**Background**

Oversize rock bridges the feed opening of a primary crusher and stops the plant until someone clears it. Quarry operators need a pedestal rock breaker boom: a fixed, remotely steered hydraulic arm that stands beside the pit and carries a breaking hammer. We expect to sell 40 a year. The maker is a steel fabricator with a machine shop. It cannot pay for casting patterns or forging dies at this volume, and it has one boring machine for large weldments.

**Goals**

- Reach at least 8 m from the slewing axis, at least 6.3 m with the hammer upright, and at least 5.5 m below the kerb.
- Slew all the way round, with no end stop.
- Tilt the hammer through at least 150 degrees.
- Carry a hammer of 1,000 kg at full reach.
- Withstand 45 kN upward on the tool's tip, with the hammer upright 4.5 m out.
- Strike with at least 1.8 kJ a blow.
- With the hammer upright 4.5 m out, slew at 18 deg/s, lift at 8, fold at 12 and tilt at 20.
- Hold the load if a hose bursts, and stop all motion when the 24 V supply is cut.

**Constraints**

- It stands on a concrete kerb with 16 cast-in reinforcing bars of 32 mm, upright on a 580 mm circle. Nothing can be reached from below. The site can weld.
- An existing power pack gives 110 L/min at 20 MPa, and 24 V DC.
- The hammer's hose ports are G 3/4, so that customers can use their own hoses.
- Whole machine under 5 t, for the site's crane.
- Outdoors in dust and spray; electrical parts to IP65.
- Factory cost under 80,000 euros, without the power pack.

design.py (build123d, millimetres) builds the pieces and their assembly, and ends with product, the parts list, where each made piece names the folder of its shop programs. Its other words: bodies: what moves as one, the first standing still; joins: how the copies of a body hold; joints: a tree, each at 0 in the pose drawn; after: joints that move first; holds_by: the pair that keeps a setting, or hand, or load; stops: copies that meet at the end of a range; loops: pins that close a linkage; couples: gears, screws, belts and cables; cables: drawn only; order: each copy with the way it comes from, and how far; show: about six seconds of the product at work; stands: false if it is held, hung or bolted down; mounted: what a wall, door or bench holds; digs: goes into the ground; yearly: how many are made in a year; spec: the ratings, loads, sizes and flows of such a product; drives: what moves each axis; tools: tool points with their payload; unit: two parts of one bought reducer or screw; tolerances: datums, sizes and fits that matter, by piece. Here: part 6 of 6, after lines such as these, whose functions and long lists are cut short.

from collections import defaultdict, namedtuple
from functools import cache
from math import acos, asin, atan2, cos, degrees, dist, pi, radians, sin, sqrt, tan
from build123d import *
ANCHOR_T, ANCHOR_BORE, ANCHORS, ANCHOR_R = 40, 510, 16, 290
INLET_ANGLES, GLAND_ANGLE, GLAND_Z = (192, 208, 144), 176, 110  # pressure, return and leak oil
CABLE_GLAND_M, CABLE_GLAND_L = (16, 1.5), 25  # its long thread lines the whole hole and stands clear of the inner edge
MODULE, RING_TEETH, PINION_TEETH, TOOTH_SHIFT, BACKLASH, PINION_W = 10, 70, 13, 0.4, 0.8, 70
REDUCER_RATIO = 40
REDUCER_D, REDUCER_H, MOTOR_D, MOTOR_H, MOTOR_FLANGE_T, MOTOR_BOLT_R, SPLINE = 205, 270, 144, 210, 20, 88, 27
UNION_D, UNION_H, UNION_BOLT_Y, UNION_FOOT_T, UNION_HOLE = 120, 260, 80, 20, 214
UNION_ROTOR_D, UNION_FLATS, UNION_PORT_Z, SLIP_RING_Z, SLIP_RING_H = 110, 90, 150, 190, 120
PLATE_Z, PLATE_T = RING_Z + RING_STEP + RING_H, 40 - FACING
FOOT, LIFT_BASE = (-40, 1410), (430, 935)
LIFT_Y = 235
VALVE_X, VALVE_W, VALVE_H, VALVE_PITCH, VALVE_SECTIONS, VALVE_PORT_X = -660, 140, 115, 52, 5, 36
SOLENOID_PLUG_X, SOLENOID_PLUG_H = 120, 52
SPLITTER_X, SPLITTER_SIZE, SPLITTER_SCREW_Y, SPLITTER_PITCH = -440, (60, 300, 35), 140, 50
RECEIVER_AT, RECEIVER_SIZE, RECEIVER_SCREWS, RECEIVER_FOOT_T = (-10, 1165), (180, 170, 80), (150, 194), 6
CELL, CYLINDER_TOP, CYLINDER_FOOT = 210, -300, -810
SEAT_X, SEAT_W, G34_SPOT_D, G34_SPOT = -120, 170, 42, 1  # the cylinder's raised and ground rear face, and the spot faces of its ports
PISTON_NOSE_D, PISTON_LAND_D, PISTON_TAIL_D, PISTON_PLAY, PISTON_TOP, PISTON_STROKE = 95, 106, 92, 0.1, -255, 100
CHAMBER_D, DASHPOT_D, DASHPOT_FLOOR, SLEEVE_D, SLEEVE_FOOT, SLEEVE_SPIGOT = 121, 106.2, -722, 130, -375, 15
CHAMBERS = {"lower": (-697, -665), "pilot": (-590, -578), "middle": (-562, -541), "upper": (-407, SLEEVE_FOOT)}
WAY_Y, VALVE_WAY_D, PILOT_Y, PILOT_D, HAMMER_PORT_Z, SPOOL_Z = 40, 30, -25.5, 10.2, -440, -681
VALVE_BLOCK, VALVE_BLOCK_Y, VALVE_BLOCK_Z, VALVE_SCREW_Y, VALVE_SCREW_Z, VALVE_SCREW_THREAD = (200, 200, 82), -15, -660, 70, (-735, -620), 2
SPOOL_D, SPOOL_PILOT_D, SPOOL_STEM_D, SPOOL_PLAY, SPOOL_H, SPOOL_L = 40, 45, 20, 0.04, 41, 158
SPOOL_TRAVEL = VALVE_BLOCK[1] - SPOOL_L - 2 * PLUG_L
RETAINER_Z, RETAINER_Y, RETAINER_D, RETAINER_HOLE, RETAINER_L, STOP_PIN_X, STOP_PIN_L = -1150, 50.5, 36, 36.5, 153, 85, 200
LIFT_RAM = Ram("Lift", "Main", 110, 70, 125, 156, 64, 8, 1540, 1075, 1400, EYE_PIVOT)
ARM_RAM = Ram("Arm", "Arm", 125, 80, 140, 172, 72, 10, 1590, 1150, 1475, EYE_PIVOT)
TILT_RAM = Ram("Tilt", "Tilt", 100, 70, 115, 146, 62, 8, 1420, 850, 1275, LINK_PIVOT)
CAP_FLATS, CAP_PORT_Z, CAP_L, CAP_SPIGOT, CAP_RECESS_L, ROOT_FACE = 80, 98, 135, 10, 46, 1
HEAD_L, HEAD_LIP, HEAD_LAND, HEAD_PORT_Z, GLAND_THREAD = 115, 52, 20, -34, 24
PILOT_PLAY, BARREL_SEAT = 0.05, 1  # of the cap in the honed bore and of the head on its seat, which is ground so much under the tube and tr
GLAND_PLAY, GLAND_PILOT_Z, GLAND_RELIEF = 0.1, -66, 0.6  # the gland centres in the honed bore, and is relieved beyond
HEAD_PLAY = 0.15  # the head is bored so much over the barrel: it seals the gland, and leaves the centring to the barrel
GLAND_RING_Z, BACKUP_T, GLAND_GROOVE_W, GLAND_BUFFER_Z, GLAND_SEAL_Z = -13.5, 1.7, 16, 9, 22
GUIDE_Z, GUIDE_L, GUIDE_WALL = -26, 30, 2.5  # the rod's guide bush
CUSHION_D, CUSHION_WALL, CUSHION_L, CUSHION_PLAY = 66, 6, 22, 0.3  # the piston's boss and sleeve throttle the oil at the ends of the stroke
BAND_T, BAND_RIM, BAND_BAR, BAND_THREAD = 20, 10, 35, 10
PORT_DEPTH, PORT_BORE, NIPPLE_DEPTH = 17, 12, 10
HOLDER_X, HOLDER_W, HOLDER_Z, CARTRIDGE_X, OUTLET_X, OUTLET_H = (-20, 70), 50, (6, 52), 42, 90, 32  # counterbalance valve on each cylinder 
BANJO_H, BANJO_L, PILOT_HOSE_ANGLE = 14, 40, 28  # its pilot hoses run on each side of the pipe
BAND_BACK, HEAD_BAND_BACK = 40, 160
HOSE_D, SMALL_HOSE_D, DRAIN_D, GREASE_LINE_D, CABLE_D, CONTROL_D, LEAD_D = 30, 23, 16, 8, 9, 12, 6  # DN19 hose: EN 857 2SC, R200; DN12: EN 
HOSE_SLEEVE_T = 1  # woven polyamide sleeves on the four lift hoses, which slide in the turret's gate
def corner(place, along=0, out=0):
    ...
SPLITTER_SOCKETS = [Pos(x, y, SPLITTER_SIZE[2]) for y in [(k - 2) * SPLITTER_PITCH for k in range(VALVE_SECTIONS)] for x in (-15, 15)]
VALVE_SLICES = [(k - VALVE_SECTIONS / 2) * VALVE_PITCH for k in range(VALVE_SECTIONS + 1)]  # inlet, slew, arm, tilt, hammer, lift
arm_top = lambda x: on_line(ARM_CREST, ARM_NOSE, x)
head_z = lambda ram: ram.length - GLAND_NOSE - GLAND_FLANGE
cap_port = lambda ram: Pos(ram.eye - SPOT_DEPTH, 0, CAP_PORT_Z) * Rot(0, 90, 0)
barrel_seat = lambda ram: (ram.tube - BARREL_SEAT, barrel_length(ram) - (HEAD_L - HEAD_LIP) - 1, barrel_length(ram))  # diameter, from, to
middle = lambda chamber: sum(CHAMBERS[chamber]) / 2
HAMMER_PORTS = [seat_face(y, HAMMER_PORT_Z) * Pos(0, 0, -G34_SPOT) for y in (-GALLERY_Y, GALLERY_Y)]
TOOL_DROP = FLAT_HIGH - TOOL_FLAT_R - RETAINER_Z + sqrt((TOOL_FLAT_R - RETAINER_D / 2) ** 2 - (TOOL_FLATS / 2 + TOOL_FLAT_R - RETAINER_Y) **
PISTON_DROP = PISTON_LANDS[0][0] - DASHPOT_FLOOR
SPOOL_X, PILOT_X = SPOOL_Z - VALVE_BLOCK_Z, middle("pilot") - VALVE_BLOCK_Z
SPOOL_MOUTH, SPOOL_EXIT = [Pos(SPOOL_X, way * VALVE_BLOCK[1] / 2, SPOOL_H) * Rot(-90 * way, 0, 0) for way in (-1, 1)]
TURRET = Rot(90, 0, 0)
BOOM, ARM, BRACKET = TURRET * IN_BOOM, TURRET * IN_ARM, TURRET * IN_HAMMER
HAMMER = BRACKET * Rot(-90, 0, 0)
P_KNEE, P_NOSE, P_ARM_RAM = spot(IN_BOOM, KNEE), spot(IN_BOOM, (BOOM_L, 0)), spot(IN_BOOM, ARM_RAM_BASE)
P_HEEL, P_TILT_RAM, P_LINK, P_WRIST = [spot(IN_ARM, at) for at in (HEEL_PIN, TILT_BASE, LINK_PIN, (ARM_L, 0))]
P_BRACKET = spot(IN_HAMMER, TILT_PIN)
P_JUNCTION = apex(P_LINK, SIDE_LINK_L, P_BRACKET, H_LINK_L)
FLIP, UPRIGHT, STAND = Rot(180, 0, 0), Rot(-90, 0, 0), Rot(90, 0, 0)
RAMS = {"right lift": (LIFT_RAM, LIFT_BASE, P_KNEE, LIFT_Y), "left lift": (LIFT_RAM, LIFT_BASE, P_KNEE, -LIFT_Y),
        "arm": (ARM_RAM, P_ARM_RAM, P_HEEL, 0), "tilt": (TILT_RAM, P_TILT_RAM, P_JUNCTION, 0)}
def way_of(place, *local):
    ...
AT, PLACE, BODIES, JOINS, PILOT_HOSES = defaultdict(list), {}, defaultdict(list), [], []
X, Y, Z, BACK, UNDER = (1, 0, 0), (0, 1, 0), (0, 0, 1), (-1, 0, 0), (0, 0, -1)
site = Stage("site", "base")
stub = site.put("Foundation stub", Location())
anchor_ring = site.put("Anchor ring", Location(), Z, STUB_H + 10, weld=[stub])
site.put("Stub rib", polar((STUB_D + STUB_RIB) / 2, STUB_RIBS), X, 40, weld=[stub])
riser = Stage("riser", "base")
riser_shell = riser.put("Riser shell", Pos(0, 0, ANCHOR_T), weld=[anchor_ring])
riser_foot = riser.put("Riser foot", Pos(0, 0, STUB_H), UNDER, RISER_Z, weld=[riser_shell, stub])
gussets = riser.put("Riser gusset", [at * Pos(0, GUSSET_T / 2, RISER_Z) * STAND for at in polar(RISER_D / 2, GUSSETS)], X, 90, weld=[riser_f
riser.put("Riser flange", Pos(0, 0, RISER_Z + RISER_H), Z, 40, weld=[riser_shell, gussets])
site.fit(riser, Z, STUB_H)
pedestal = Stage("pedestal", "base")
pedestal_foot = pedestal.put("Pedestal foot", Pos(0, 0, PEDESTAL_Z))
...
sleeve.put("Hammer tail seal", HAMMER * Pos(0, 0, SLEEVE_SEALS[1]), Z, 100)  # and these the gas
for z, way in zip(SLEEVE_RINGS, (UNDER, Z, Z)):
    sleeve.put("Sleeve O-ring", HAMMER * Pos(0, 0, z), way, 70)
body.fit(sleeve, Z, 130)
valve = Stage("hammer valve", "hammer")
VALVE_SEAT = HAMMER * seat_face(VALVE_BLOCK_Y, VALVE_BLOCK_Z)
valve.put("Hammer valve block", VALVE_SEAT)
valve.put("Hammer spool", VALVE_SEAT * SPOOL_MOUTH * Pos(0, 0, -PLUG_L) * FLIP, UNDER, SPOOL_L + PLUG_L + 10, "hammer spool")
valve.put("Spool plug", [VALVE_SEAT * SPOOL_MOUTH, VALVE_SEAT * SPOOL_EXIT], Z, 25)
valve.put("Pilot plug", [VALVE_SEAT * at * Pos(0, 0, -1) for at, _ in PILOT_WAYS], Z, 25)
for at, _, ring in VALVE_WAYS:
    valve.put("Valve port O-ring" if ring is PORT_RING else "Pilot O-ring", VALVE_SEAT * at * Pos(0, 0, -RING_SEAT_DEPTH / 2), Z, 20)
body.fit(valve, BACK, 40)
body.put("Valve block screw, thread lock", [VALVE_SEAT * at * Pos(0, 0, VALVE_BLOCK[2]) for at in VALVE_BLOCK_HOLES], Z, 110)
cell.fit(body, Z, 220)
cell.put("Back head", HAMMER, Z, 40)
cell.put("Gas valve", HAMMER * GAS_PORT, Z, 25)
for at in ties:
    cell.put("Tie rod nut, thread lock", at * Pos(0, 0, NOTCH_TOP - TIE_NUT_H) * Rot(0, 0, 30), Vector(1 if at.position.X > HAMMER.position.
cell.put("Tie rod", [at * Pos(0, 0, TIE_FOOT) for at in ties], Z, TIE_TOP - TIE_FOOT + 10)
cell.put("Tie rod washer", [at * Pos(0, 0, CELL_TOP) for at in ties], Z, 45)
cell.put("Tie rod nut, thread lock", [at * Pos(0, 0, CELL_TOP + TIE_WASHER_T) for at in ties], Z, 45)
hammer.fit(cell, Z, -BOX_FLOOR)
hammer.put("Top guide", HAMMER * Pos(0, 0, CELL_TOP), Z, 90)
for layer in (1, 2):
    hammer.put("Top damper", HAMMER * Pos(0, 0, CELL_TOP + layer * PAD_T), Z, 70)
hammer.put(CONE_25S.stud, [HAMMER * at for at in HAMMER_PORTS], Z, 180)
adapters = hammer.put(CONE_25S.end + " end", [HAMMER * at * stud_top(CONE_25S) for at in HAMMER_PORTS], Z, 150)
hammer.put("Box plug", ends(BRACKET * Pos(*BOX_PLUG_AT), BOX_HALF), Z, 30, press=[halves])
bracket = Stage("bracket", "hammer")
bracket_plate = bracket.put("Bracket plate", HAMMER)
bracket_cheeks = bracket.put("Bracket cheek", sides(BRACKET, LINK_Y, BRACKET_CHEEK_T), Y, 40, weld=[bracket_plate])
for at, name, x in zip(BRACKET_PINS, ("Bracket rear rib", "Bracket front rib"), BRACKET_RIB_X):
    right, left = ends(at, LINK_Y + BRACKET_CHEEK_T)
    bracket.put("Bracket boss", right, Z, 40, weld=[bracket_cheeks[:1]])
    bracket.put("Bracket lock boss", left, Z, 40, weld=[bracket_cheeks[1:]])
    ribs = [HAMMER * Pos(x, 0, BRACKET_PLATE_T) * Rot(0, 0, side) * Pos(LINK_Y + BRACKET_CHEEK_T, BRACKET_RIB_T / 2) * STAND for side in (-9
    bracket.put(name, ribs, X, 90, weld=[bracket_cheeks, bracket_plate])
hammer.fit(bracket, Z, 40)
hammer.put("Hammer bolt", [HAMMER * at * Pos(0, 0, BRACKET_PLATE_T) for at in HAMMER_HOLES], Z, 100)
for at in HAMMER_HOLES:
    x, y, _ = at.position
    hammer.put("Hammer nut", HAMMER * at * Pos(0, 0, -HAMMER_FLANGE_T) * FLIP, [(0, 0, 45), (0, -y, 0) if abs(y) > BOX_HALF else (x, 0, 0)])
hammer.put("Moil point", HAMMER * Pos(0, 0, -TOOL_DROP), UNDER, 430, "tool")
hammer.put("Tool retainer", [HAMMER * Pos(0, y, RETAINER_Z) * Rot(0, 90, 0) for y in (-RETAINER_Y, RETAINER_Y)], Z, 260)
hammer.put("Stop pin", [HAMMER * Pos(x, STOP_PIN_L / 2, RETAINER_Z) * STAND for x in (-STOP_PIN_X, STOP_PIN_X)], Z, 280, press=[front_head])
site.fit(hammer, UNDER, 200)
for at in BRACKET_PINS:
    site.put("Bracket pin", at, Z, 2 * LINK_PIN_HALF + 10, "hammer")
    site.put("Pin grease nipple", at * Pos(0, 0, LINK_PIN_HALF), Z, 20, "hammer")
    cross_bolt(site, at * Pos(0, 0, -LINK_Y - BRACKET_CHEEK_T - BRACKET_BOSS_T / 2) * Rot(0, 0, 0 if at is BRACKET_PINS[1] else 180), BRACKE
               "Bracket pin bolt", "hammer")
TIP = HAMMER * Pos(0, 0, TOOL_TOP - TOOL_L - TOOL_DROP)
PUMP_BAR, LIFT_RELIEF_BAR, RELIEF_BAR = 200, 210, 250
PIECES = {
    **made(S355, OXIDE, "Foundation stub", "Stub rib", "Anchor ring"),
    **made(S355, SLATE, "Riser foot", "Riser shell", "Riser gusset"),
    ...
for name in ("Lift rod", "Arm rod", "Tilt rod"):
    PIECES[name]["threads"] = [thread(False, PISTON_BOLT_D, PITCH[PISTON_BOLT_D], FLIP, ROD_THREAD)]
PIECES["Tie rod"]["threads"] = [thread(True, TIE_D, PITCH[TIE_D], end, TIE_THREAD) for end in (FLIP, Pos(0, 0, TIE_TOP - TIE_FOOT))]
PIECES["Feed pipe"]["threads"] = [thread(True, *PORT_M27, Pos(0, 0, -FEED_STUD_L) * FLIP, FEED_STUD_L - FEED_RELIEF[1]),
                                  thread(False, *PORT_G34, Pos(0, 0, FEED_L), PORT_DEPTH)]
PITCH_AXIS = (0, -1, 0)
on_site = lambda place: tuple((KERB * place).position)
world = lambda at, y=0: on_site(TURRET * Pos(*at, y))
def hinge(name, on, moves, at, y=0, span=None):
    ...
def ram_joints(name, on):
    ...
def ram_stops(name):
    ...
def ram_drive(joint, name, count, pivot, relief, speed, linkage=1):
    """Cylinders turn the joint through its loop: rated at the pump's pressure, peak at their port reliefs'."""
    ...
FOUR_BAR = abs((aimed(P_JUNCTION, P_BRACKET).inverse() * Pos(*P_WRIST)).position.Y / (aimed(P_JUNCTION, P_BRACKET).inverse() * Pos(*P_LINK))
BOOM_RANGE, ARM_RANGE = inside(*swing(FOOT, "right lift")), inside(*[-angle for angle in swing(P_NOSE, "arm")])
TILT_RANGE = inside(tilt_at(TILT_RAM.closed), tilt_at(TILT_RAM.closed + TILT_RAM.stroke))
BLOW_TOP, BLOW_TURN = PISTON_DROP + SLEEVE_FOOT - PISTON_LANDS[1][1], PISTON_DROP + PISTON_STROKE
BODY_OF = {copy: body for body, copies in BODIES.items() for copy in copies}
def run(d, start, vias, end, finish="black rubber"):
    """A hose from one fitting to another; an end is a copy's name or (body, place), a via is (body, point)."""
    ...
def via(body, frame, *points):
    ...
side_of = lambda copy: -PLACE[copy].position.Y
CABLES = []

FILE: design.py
# pack to pedestal
for inlet, angle, d, (high, reach) in zip(inlets, INLET_ANGLES, (HOSE_D, HOSE_D, SMALL_HOSE_D), ((450, 940), (505, 950), (440, 890))):
    outward = Rot(0, 0, angle)
    CABLES.append(run(d, inlet, via("base", outward, (680, 0, high), (reach, 0, 90)), ("base", outward * Pos(reach + 215, 0, d / 2 + 1) * Rot(0, -90, 0))))
# rotary union and slew motor to the valve bank, the motor's drain and its brake line
in_turret = lambda *points: via("turret", TURRET, *points)
CABLES += [run(HOSE_D, union_out[1], in_turret((-120, 1185, -55), (-180, 1370, 20), (-320, 1505, 100)), valve_ports[1]),
           run(HOSE_D, union_out[0], in_turret((-135, 1110, 100), (-200, 1315, 175), (-410, 1500, 255)), valve_ports[0]),
           run(SMALL_HOSE_D, motor_ports[0], in_turret((-275, 1550, -110), (-350, 1715, -40), (-500, 1765, 15), (-640, 1695, 60)), valve_ports[2]),
           run(SMALL_HOSE_D, motor_ports[1], in_turret((-315, 1445, 140), (-435, 1525, 85)), valve_ports[3]),  # compact hose, EN 857 2SC, which bends to R130
           run(DRAIN_D, motor_ports[2], in_turret((-10, 1170, -15), (90, 1085, -5)), union_out[2]),
           run(GREASE_LINE_D, release_end, in_turret((-75, 1170, 0), (-30, 1110, 15), (-50, 1045, 40)), brake_end)]
# Valve bank to the lift cylinders: cap sides, then rod sides. No clamp holds these four: as the cylinders swing they slide in the gate,
# and their bows behind the boom's foot take up the length, so that none bends under R180.
LIFT_HOSES = ((((-420, 1565, -240), (-260, 1465, -160), (-185, 1310, -25), (-125, 1145, 65), (-35, 970, 100), (130, 850, 105), (340, 860, 90), (510, 1010, 80)),
               ((-390, 1450, -205), (-250, 1295, -180), (-155, 1140, -155), (-45, 990, -125), (120, 880, -95), (330, 880, -75), (505, 1015, -70))),
              (((-385, 1540, 40), (-275, 1395, 110), (-205, 1245, 140), (-135, 1115, 140), (-35, 985, 130), (130, 890, 110), (335, 890, 115), (510, 1020, 155)),
               ((-340, 1460, -165), (-215, 1325, -185), (-125, 1175, -165), (-35, 1025, -150), (115, 885, -125), (330, 850, -120), (515, 985, -150))))
for starts, lanes, finishes in zip(lift_ports, LIFT_HOSES, zip(*lift_ends)):
    CABLES += [run(SMALL_HOSE_D + 2 * HOSE_SLEEVE_T, start, in_turret(*lane), end, "black plastic") for start, lane, end in zip(starts, lanes, finishes)]
# pilot hoses: from each cylinder's cap valve they follow the barrel, and wind round it to the head's valve
for name, frame, cap_side, head_side, past, cap_banjos, head_banjos in PILOT_HOSES:
    ram = RAMS[name][0]
    low, high = past + 3.5 * BAND_BACK, head_z(ram) - 2 * HEAD_BAND_BACK
    turn = (head_side - cap_side + 180) % 360 - 180 if ram is not TILT_RAM else 180
    stations = [(0, CAP_PORT_Z + 2 * OUTLET_X, BAND_RIM),
                *[(turn * share, low + (high - low) * k / 4, BAND_RIM * abs(k - 2) / 2) for k, share in enumerate((0, 0.2, 0.5, 0.8, 1))]]
    for way, start, end in zip((-1, 1), cap_banjos, head_banjos[::-1]):
        lane = [(Rot(0, 0, cap_side + angle + way * PILOT_HOSE_ANGLE) * Pos(ram.tube / 2 + lift + GREASE_LINE_D, 0, z)).position for angle, z, lift in stations]
        CABLES.append(run(GREASE_LINE_D, start, via(name + " barrel", frame, *map(tuple, lane)), end))
# the arch from the valve bank to the boom's six pipes, long enough for the lowered boom
for k, (port_number, drop, end) in enumerate(zip((8, 6, 9, 7, 4, 5), (0, 70, 50, 110, 30, 105), pipe_in)):
    start = valve_ports[port_number]
    y = lambda share: side_of(start) + share * (side_of(end) - side_of(start))
    arch = via("turret", TURRET, (PLACE[start].position.X - 30, 1720, y(0.1)), (-1050 + drop, 2170, y(0.35)), (-830 + drop / 2, 2500 - drop, y(0.65)))
    CABLES.append(run(HOSE_D if k in (0, 2) else SMALL_HOSE_D, start, arch, end))
# knee to the arm cylinder; the first, which turns down to the cap's valve, is a compact hose (EN 857 2SC, R130)
CABLES += [run(SMALL_HOSE_D, middle_out[0], via("boom", BOOM, (2155, 1290, 30), (2460, 1270, 50), (2825, 1320, 95), (2955, 1225, 100)), arm_ram_ends[0]),
           run(SMALL_HOSE_D, middle_out[1], via("boom", BOOM, (2150, 1310, -60), (2500, 1275, -115)), arm_ram_ends[1])]
# over the arm's pivot to the hammer pipes and the tilt cylinder, and on to the hammer
for k, way in enumerate((1, -1)):
    to_pipe = via("boom", BOOM, (4720, 105, way * 195)) + via("arm", ARM, (55, 145, way * 195), (550, -80, way * 175), (815, -5, way * 150))
    to_tilt = via("boom", BOOM, (4780, 75, way * 145)) + via("arm", ARM, (90, 185, way * 150), (485, -5, way * 145), (725, 40, way * 160), (855, 170, way * 170))
    to_hammer = via("arm", ARM, (2035, -175, way * 140)) + via("hammer", BRACKET, (-765, 190, way * 120), (-660, -160, way * 85))
    CABLES += [run(HOSE_D, pipe_out[2 * k], to_pipe, arm_in[k]), run(SMALL_HOSE_D, pipe_out[2 * k + 1], to_tilt, tilt_ram_ends[k]),
               run(HOSE_D, stop_valves[k], to_hammer, adapters[k])]
# grease lines
CABLES += [*[run(GREASE_LINE_D, block, via("boom", BOOM, (1660, 1150, way * 215), (1760, 1000, way * LIFT_Y)), end) for way, block,
             end in zip((1, -1), boom_grease, lift_grease)],
           run(GREASE_LINE_D, arm_grease[0], via("arm", ARM, (-330, 590, 0), (-720, 480, 0)), arm_ram_grease),
           run(GREASE_LINE_D, arm_grease[1], via("arm", ARM, *[corner(arm_top(x), 0, 14) for x in (750, 400)], (250, 520, 0), (225, 600, 0), (275, 630, 0)), tilt_ram_grease)]

# Electrics. The starter, the stop relay's contactor and the power supply stand in the power pack's cabinet.
# 24 V DC: cabinet, 10 A fuse > 4 x 1.5 mm2 (supply and two-channel stop loop) > cable gland > slip ring > radio receiver.
# Ten valve solenoids, 24 V 1.2 A each, five at a time: receiver's PWM drivers > 12 x 1 mm2 > splitter box > one lead each.
# Stop button: on the radio remote; the receiver cuts the solenoids and opens the stop loop, so the spools centre and the pump stops.
# Slew brake: spring-set, released by oil from the motor's shuttle valve. The closed spool stops the turret over the cross-port reliefs, and the brake then holds it.
# The axes have no encoders: the operator steers by eye.
receiver_plugs = [("turret", RECEIVER * Pos(x, -RECEIVER_SIZE[1] / 2 - 35, RECEIVER_SIZE[2] / 2) * STAND) for x in (-35, 35)]
outward = Rot(0, 0, GLAND_ANGLE)

CABLES += [run(CABLE_D, gland[0], via("base", outward, (520, 0, 440), (600, 0, 150)), ("base", outward * Pos(850, 0, CABLE_D / 2 + 1) * Rot(0, -90, 0))),
           run(CABLE_D, ("base", PLACE[gland[0]] * Pos(0, 0, 25) * FLIP), via("base", PLACE[gland[0]], (0, 0, -CABLE_GLAND_L), (0, 0, -3 * CABLE_GLAND_L)),
               ("base", UNION * Rot(0, 0, GLAND_ANGLE) * Pos(UNION_D / 2, 0, UNION_H - 70) * Rot(0, 90, 0))),
           run(CABLE_D, ("turret", UNION * Pos(20, 35, UNION_H + SLIP_RING_Z + SLIP_RING_H)), in_turret((40, 1090, -105), (45, 975, -250), (30, 985, -320)),
               receiver_plugs[0], "#f0681e plastic"),
           run(CONTROL_D, receiver_plugs[1], in_turret((-60, 975, -300), (-115, 1000, -230), (-260, 1220, -235), (-315, 1340, -170), (-320, 1365, -35)),
               ("turret", SPLITTER * Pos(SPLITTER_SIZE[0] / 2 + 30, 0, SPLITTER_SIZE[2] / 2) * Rot(0, 90, 0)), "#f0681e plastic")]
for socket, (y, x) in zip(SPLITTER_SOCKETS, [(y, x) for y in VALVE_SLICES[1:] for x in (SOLENOID_PLUG_X, -SOLENOID_PLUG_X)]):
    over = [] if x > 0 else via("turret", VALVES, (170, y - VALVE_PITCH / 2, VALVE_H + 45), (0, y - VALVE_PITCH / 2, VALVE_H + 50),
                                (-90, y - VALVE_PITCH / 2, VALVE_H + 50))
    CABLES.append(run(LEAD_D, ("turret", SPLITTER * socket * Pos(0, 0, 25)), over, ("turret", VALVES * Pos(x, y, VALVE_H / 2 + SOLENOID_PLUG_H))))

# ---- oil ways
UPPER_CHAMBER = on_site(HAMMER * Pos(-CHAMBER_D / 2 - 5.5, 0, middle("upper")))  # in the mouth of its feed
PRESSURE_PORT, RETURN_PORT = [on_site(HAMMER * at * Pos(0, 0, -PORT_DEPTH)) for at in HAMMER_PORTS]
FLOWS = [{"of": "oil", "bar": 170, "in": PRESSURE_PORT, "out": UPPER_CHAMBER, "open": {"hammer valve": SPOOL_TRAVEL}, "shut": {"hammer valve": 0}, "bore": 12},
         {"of": "oil", "bar": 10, "in": UPPER_CHAMBER, "out": RETURN_PORT, "open": {"hammer valve": 0}, "shut": {"hammer valve": SPOOL_TRAVEL}, "bore": 12},
         {"of": "oil", "bar": 250, "in": on_site(PLACE["Main cap-2"] * cap_port(LIFT_RAM) * Pos(0, 0, -PORT_DEPTH)),
          "out": on_site(PLACE["Main cap-2"] * Pos(0, 0, CAP_L + 20)), "bore": 10}]


def ram_tolerances(ram):
    """The pilots that keep the cushions and the guide bush true to the honed bore: each piece's datums, and the fits that follow them."""
    fit = lambda d, z, size, position=None: {"at": (d / 2, 0, z), "size": size} | ({"position": position} if position else {})
    seat, start, length = barrel_seat(ram)
    flange = [((ram.head - 4) / 2, 0, 0)]
    fits = {ram.size + " cap": ([], fit(ram.bore - PILOT_PLAY, CAP_L - CAP_SPIGOT / 2, "h7"), fit(CUSHION_D + CUSHION_PLAY, CAP_L - 10, "H8", 0.03)),
            ram.name + " barrel": ([], fit(ram.bore, length / 2, "H8"), fit(seat, (start + length) / 2, "h7", 0.06)),
            ram.size + " head": (flange, fit(seat + PILOT_PLAY, -HEAD_LIP - 20, "H7"), fit(ram.bore + HEAD_PLAY, GLAND_RING_Z, "H8", 0.06)),
            ram.size + " gland": (flange, fit(ram.bore - GLAND_PLAY, GLAND_PILOT_Z + 5, "h7"), fit(ram.rod + 2 * GUIDE_WALL, GUIDE_Z + GUIDE_L / 2, "H7", 0.06))}
    return {piece: {"general": "ISO 2768-mK", "datums": [*faces, pilot["at"]], "features": [pilot, follower]} for piece, (faces, pilot, follower) in fits.items()}


product = {
    "name": "Pedestal rock breaker boom",
    "yearly": 40,
    "pieces": PIECES,
    "bodies": dict(BODIES),
    "joins": JOINS,
    "joints": [
        {"name": "slew", "type": "hinge", "on": "base", "moves": "turret", "at": world((0, PLATE_Z)), "axis": Z},
        {"name": "slew pinion", "type": "hinge", "on": "turret", "moves": "slew pinion", "at": on_site(DRIVE), "axis": Z},
        {"name": "slew motor", "type": "hinge", "on": "turret", "moves": "slew rotor", "at": on_site(DRIVE * Pos(0, 0, REDUCER_H)), "axis": Z},
        hinge("boom", "turret", "boom", FOOT, span=BOOM_RANGE),
        hinge("arm", "boom", "arm", P_NOSE, span=ARM_RANGE),
        hinge("tilt", "arm", "hammer", P_WRIST, span=TILT_RANGE),
        hinge("side links", "arm", "side links", P_LINK),
        hinge("H-link", "side links", "H-link", P_JUNCTION),
        *ram_joints("right lift", "turret"), *ram_joints("left lift", "turret"), *ram_joints("arm", "boom"), *ram_joints("tilt", "arm"),
        {"name": "blow", "type": "slide", "on": "hammer", "moves": "hammer piston", "at": on_site(HAMMER * Pos(0, 0, SPOOL_Z)), "axis": Z,
         "range": [0, BLOW_TOP], "holds_by": "load"},  # oil lifts it, and oil and gas throw it down
        {"name": "hammer valve", "type": "slide", "on": "hammer", "moves": "hammer spool", "at": on_site(VALVE_SEAT * SPOOL_MOUTH * Pos(0, 0, -CELL / 2)),
         "axis": tuple(way_of(VALVE_SEAT * SPOOL_MOUTH, *UNDER)), "range": [0, SPOOL_TRAVEL], "holds_by": "load"},  # oil pressure holds it at either end
        {"name": "tool", "type": "slide", "on": "hammer", "moves": "tool", "at": on_site(HAMMER * Pos(0, 0, RETAINER_Z)), "axis": Z, "range": [0, TOOL_DROP],
         "holds_by": "load", "after": {"blow": BLOW_TOP}},  # the rock pushes it up, and it lifts the piston out of the dashpot
    ],
    "loops": [
        {"between": ["right lift rod", "boom"], "at": world(P_KNEE, LIFT_Y), "axis": PITCH_AXIS},
        {"between": ["left lift rod", "boom"], "at": world(P_KNEE, -LIFT_Y), "axis": PITCH_AXIS},
        {"between": ["arm rod", "arm"], "at": world(P_HEEL), "axis": PITCH_AXIS},
        {"between": ["H-link", "hammer"], "at": world(P_BRACKET), "axis": PITCH_AXIS},
        {"between": ["tilt rod", "side links"], "at": world(P_JUNCTION), "axis": PITCH_AXIS},
    ],
    "couples": [
        {"follows": "slew pinion", "drive": "slew", "ratio": -RING_TEETH / PINION_TEETH, "between": ["Slew pinion-1", "Slew ring inner-1"]},
        {"follows": "slew motor", "drive": "slew pinion", "ratio": REDUCER_RATIO, "between": ["Slew sun shaft-1", "Slew pinion-1"], "unit": True},
    ],
    "stops": [
        *[stop for name in RAMS for stop in ram_stops(name)],
        {"joint": "hammer valve", "at": 0, "between": ["Hammer spool-1", "Spool plug-1"]},
        {"joint": "hammer valve", "at": SPOOL_TRAVEL, "between": ["Hammer spool-1", "Spool plug-2"]},
        {"joint": "blow", "at": 0, "between": ["Hammer piston-1", "Hammer cylinder-1"]},
        {"joint": "blow", "at": BLOW_TOP, "between": ["Hammer piston-1", "Seal sleeve-1"]},
        {"joint": "tool", "at": 0, "between": ["Moil point-1", "Tool retainer-1"]},
        {"joint": "tool", "at": TOOL_DROP, "between": ["Moil point-1", "Thrust ring-1"]},
    ],
    "drives": [
        {"joint": "slew", "by": ["Slew motor-1", "Slew motor rotor-1"], "rated": 21000, "peak": 26000, "speed": 18, "brake": True},  # at 112 bar and at its reliefs' 140, less 12% for friction
        ram_drive("boom", "right lift", 2, FOOT, LIFT_RELIEF_BAR, 8),
        ram_drive("arm", "arm", 1, P_NOSE, RELIEF_BAR, 12),
        ram_drive("tilt", "tilt", 1, P_LINK, RELIEF_BAR, 20, FOUR_BAR),
    ],
    "tools": [{"on": "Moil point-1", "at": on_site(TIP), "payload_kg": 330}],  # it lifts no load: this is what its hammer leaves of the rated 1,000 kg
    "cables": CABLES,  # most of them are oil and grease hoses
    "order": site.steps,
    "show": [
        {"move": {"boom": 12, "arm": 45, "tilt": -40}, "seconds": 1.3},
        {"move": {"slew": -40, "arm": 62, "tilt": -62}, "seconds": 1},
        {"move": {"boom": -17.5, "arm": 62, "tilt": -44.5}, "seconds": 1},
        {"move": {"boom": -18, "tilt": -44, "tool": TOOL_DROP, "blow": BLOW_TURN / 2}, "seconds": 0.2},
        *[{"move": {"blow": lift, "hammer valve": shift}, "seconds": seconds} for _ in range(3) for lift, shift,
          seconds in ((BLOW_TURN, SPOOL_TRAVEL, 0.2), (PISTON_DROP, 0, 0.1))],
        {"move": {"boom": -15, "tool": 0, "blow": 0}, "seconds": 0.2},
        {"move": {"slew": 0, "boom": 5, "arm": 0, "tilt": -5}, "seconds": 1.4},
        {"move": {"boom": 0, "tilt": 0}, "seconds": 0.5},
    ],
    "tolerances": {
        **ram_tolerances(LIFT_RAM), **ram_tolerances(ARM_RAM), **ram_tolerances(TILT_RAM),
        "Hammer cylinder": {"general": "ISO 2768-mK", "datums": [(PISTON_LAND_D / 2, 0, HAMMER_PORT_Z)],
                            "features": [*[{"at": (PISTON_LAND_D / 2, 0, CHAMBERS[name][1] + 8), "size": "H7", "ra": 0.4} for name in ("lower", "pilot", "middle")],
                                         {"at": (PISTON_NOSE_D / 2, 0, DASHPOT_FLOOR - 10), "size": "H7", "position": 0.02, "ra": 0.4},
                                         {"at": (DASHPOT_D / 2, 0, DASHPOT_FLOOR + 10), "size": "H7", "position": 0.02, "ra": 0.8},
                                         {"at": (SLEEVE_D / 2, 0, CYLINDER_TOP - 20), "size": "H7", "position": 0.02, "ra": 0.8},
                                         {"at": (SEAT_X, 0, VALVE_SCREW_Z[1]), "place": 0.02, "ra": 0.8}]},
        "Seal sleeve": {"general": "ISO 2768-mK", "datums": [(SLEEVE_D / 2, 0, CYLINDER_TOP - 20)],
                        "features": [{"at": (SLEEVE_D / 2, 0, CYLINDER_TOP - 20), "size": "h6", "ra": 0.8},
                                     {"at": (PISTON_TAIL_D / 2, 0, SLEEVE_FOOT + 10), "size": "H7", "position": 0.02, "ra": 0.4}]},
        "Hammer valve block": {"general": "ISO 2768-mK", "features": [{"at": (SPOOL_X + d / 2, y, SPOOL_H), "size": "H7", "ra": 0.4}
                                                                      for d, y in ((SPOOL_D, -5), (SPOOL_PILOT_D, -60))]},
    },
    "stands": False,
    "mounted": ["Foundation stub-1"],
    "digs": ["Moil point-1"],
    "spec": {"grams": 4400000,
             "volts": 24, "ip": 65, "use": "outdoor", "flows": FLOWS,
             "loads": [{"on": "Moil point-1", "newtons": 45000, "way": Z, "at": on_site(TIP)},
                       *[{"in": barrel, "bar": 250} for barrel in ("Lift barrel-1", "Arm barrel-1", "Tilt barrel-1")]],
             "mates": [["Hammer cylinder-1", "G3/4"], ["Anchor ring-1", f"PCD {2 * ANCHOR_R}"]]},
}
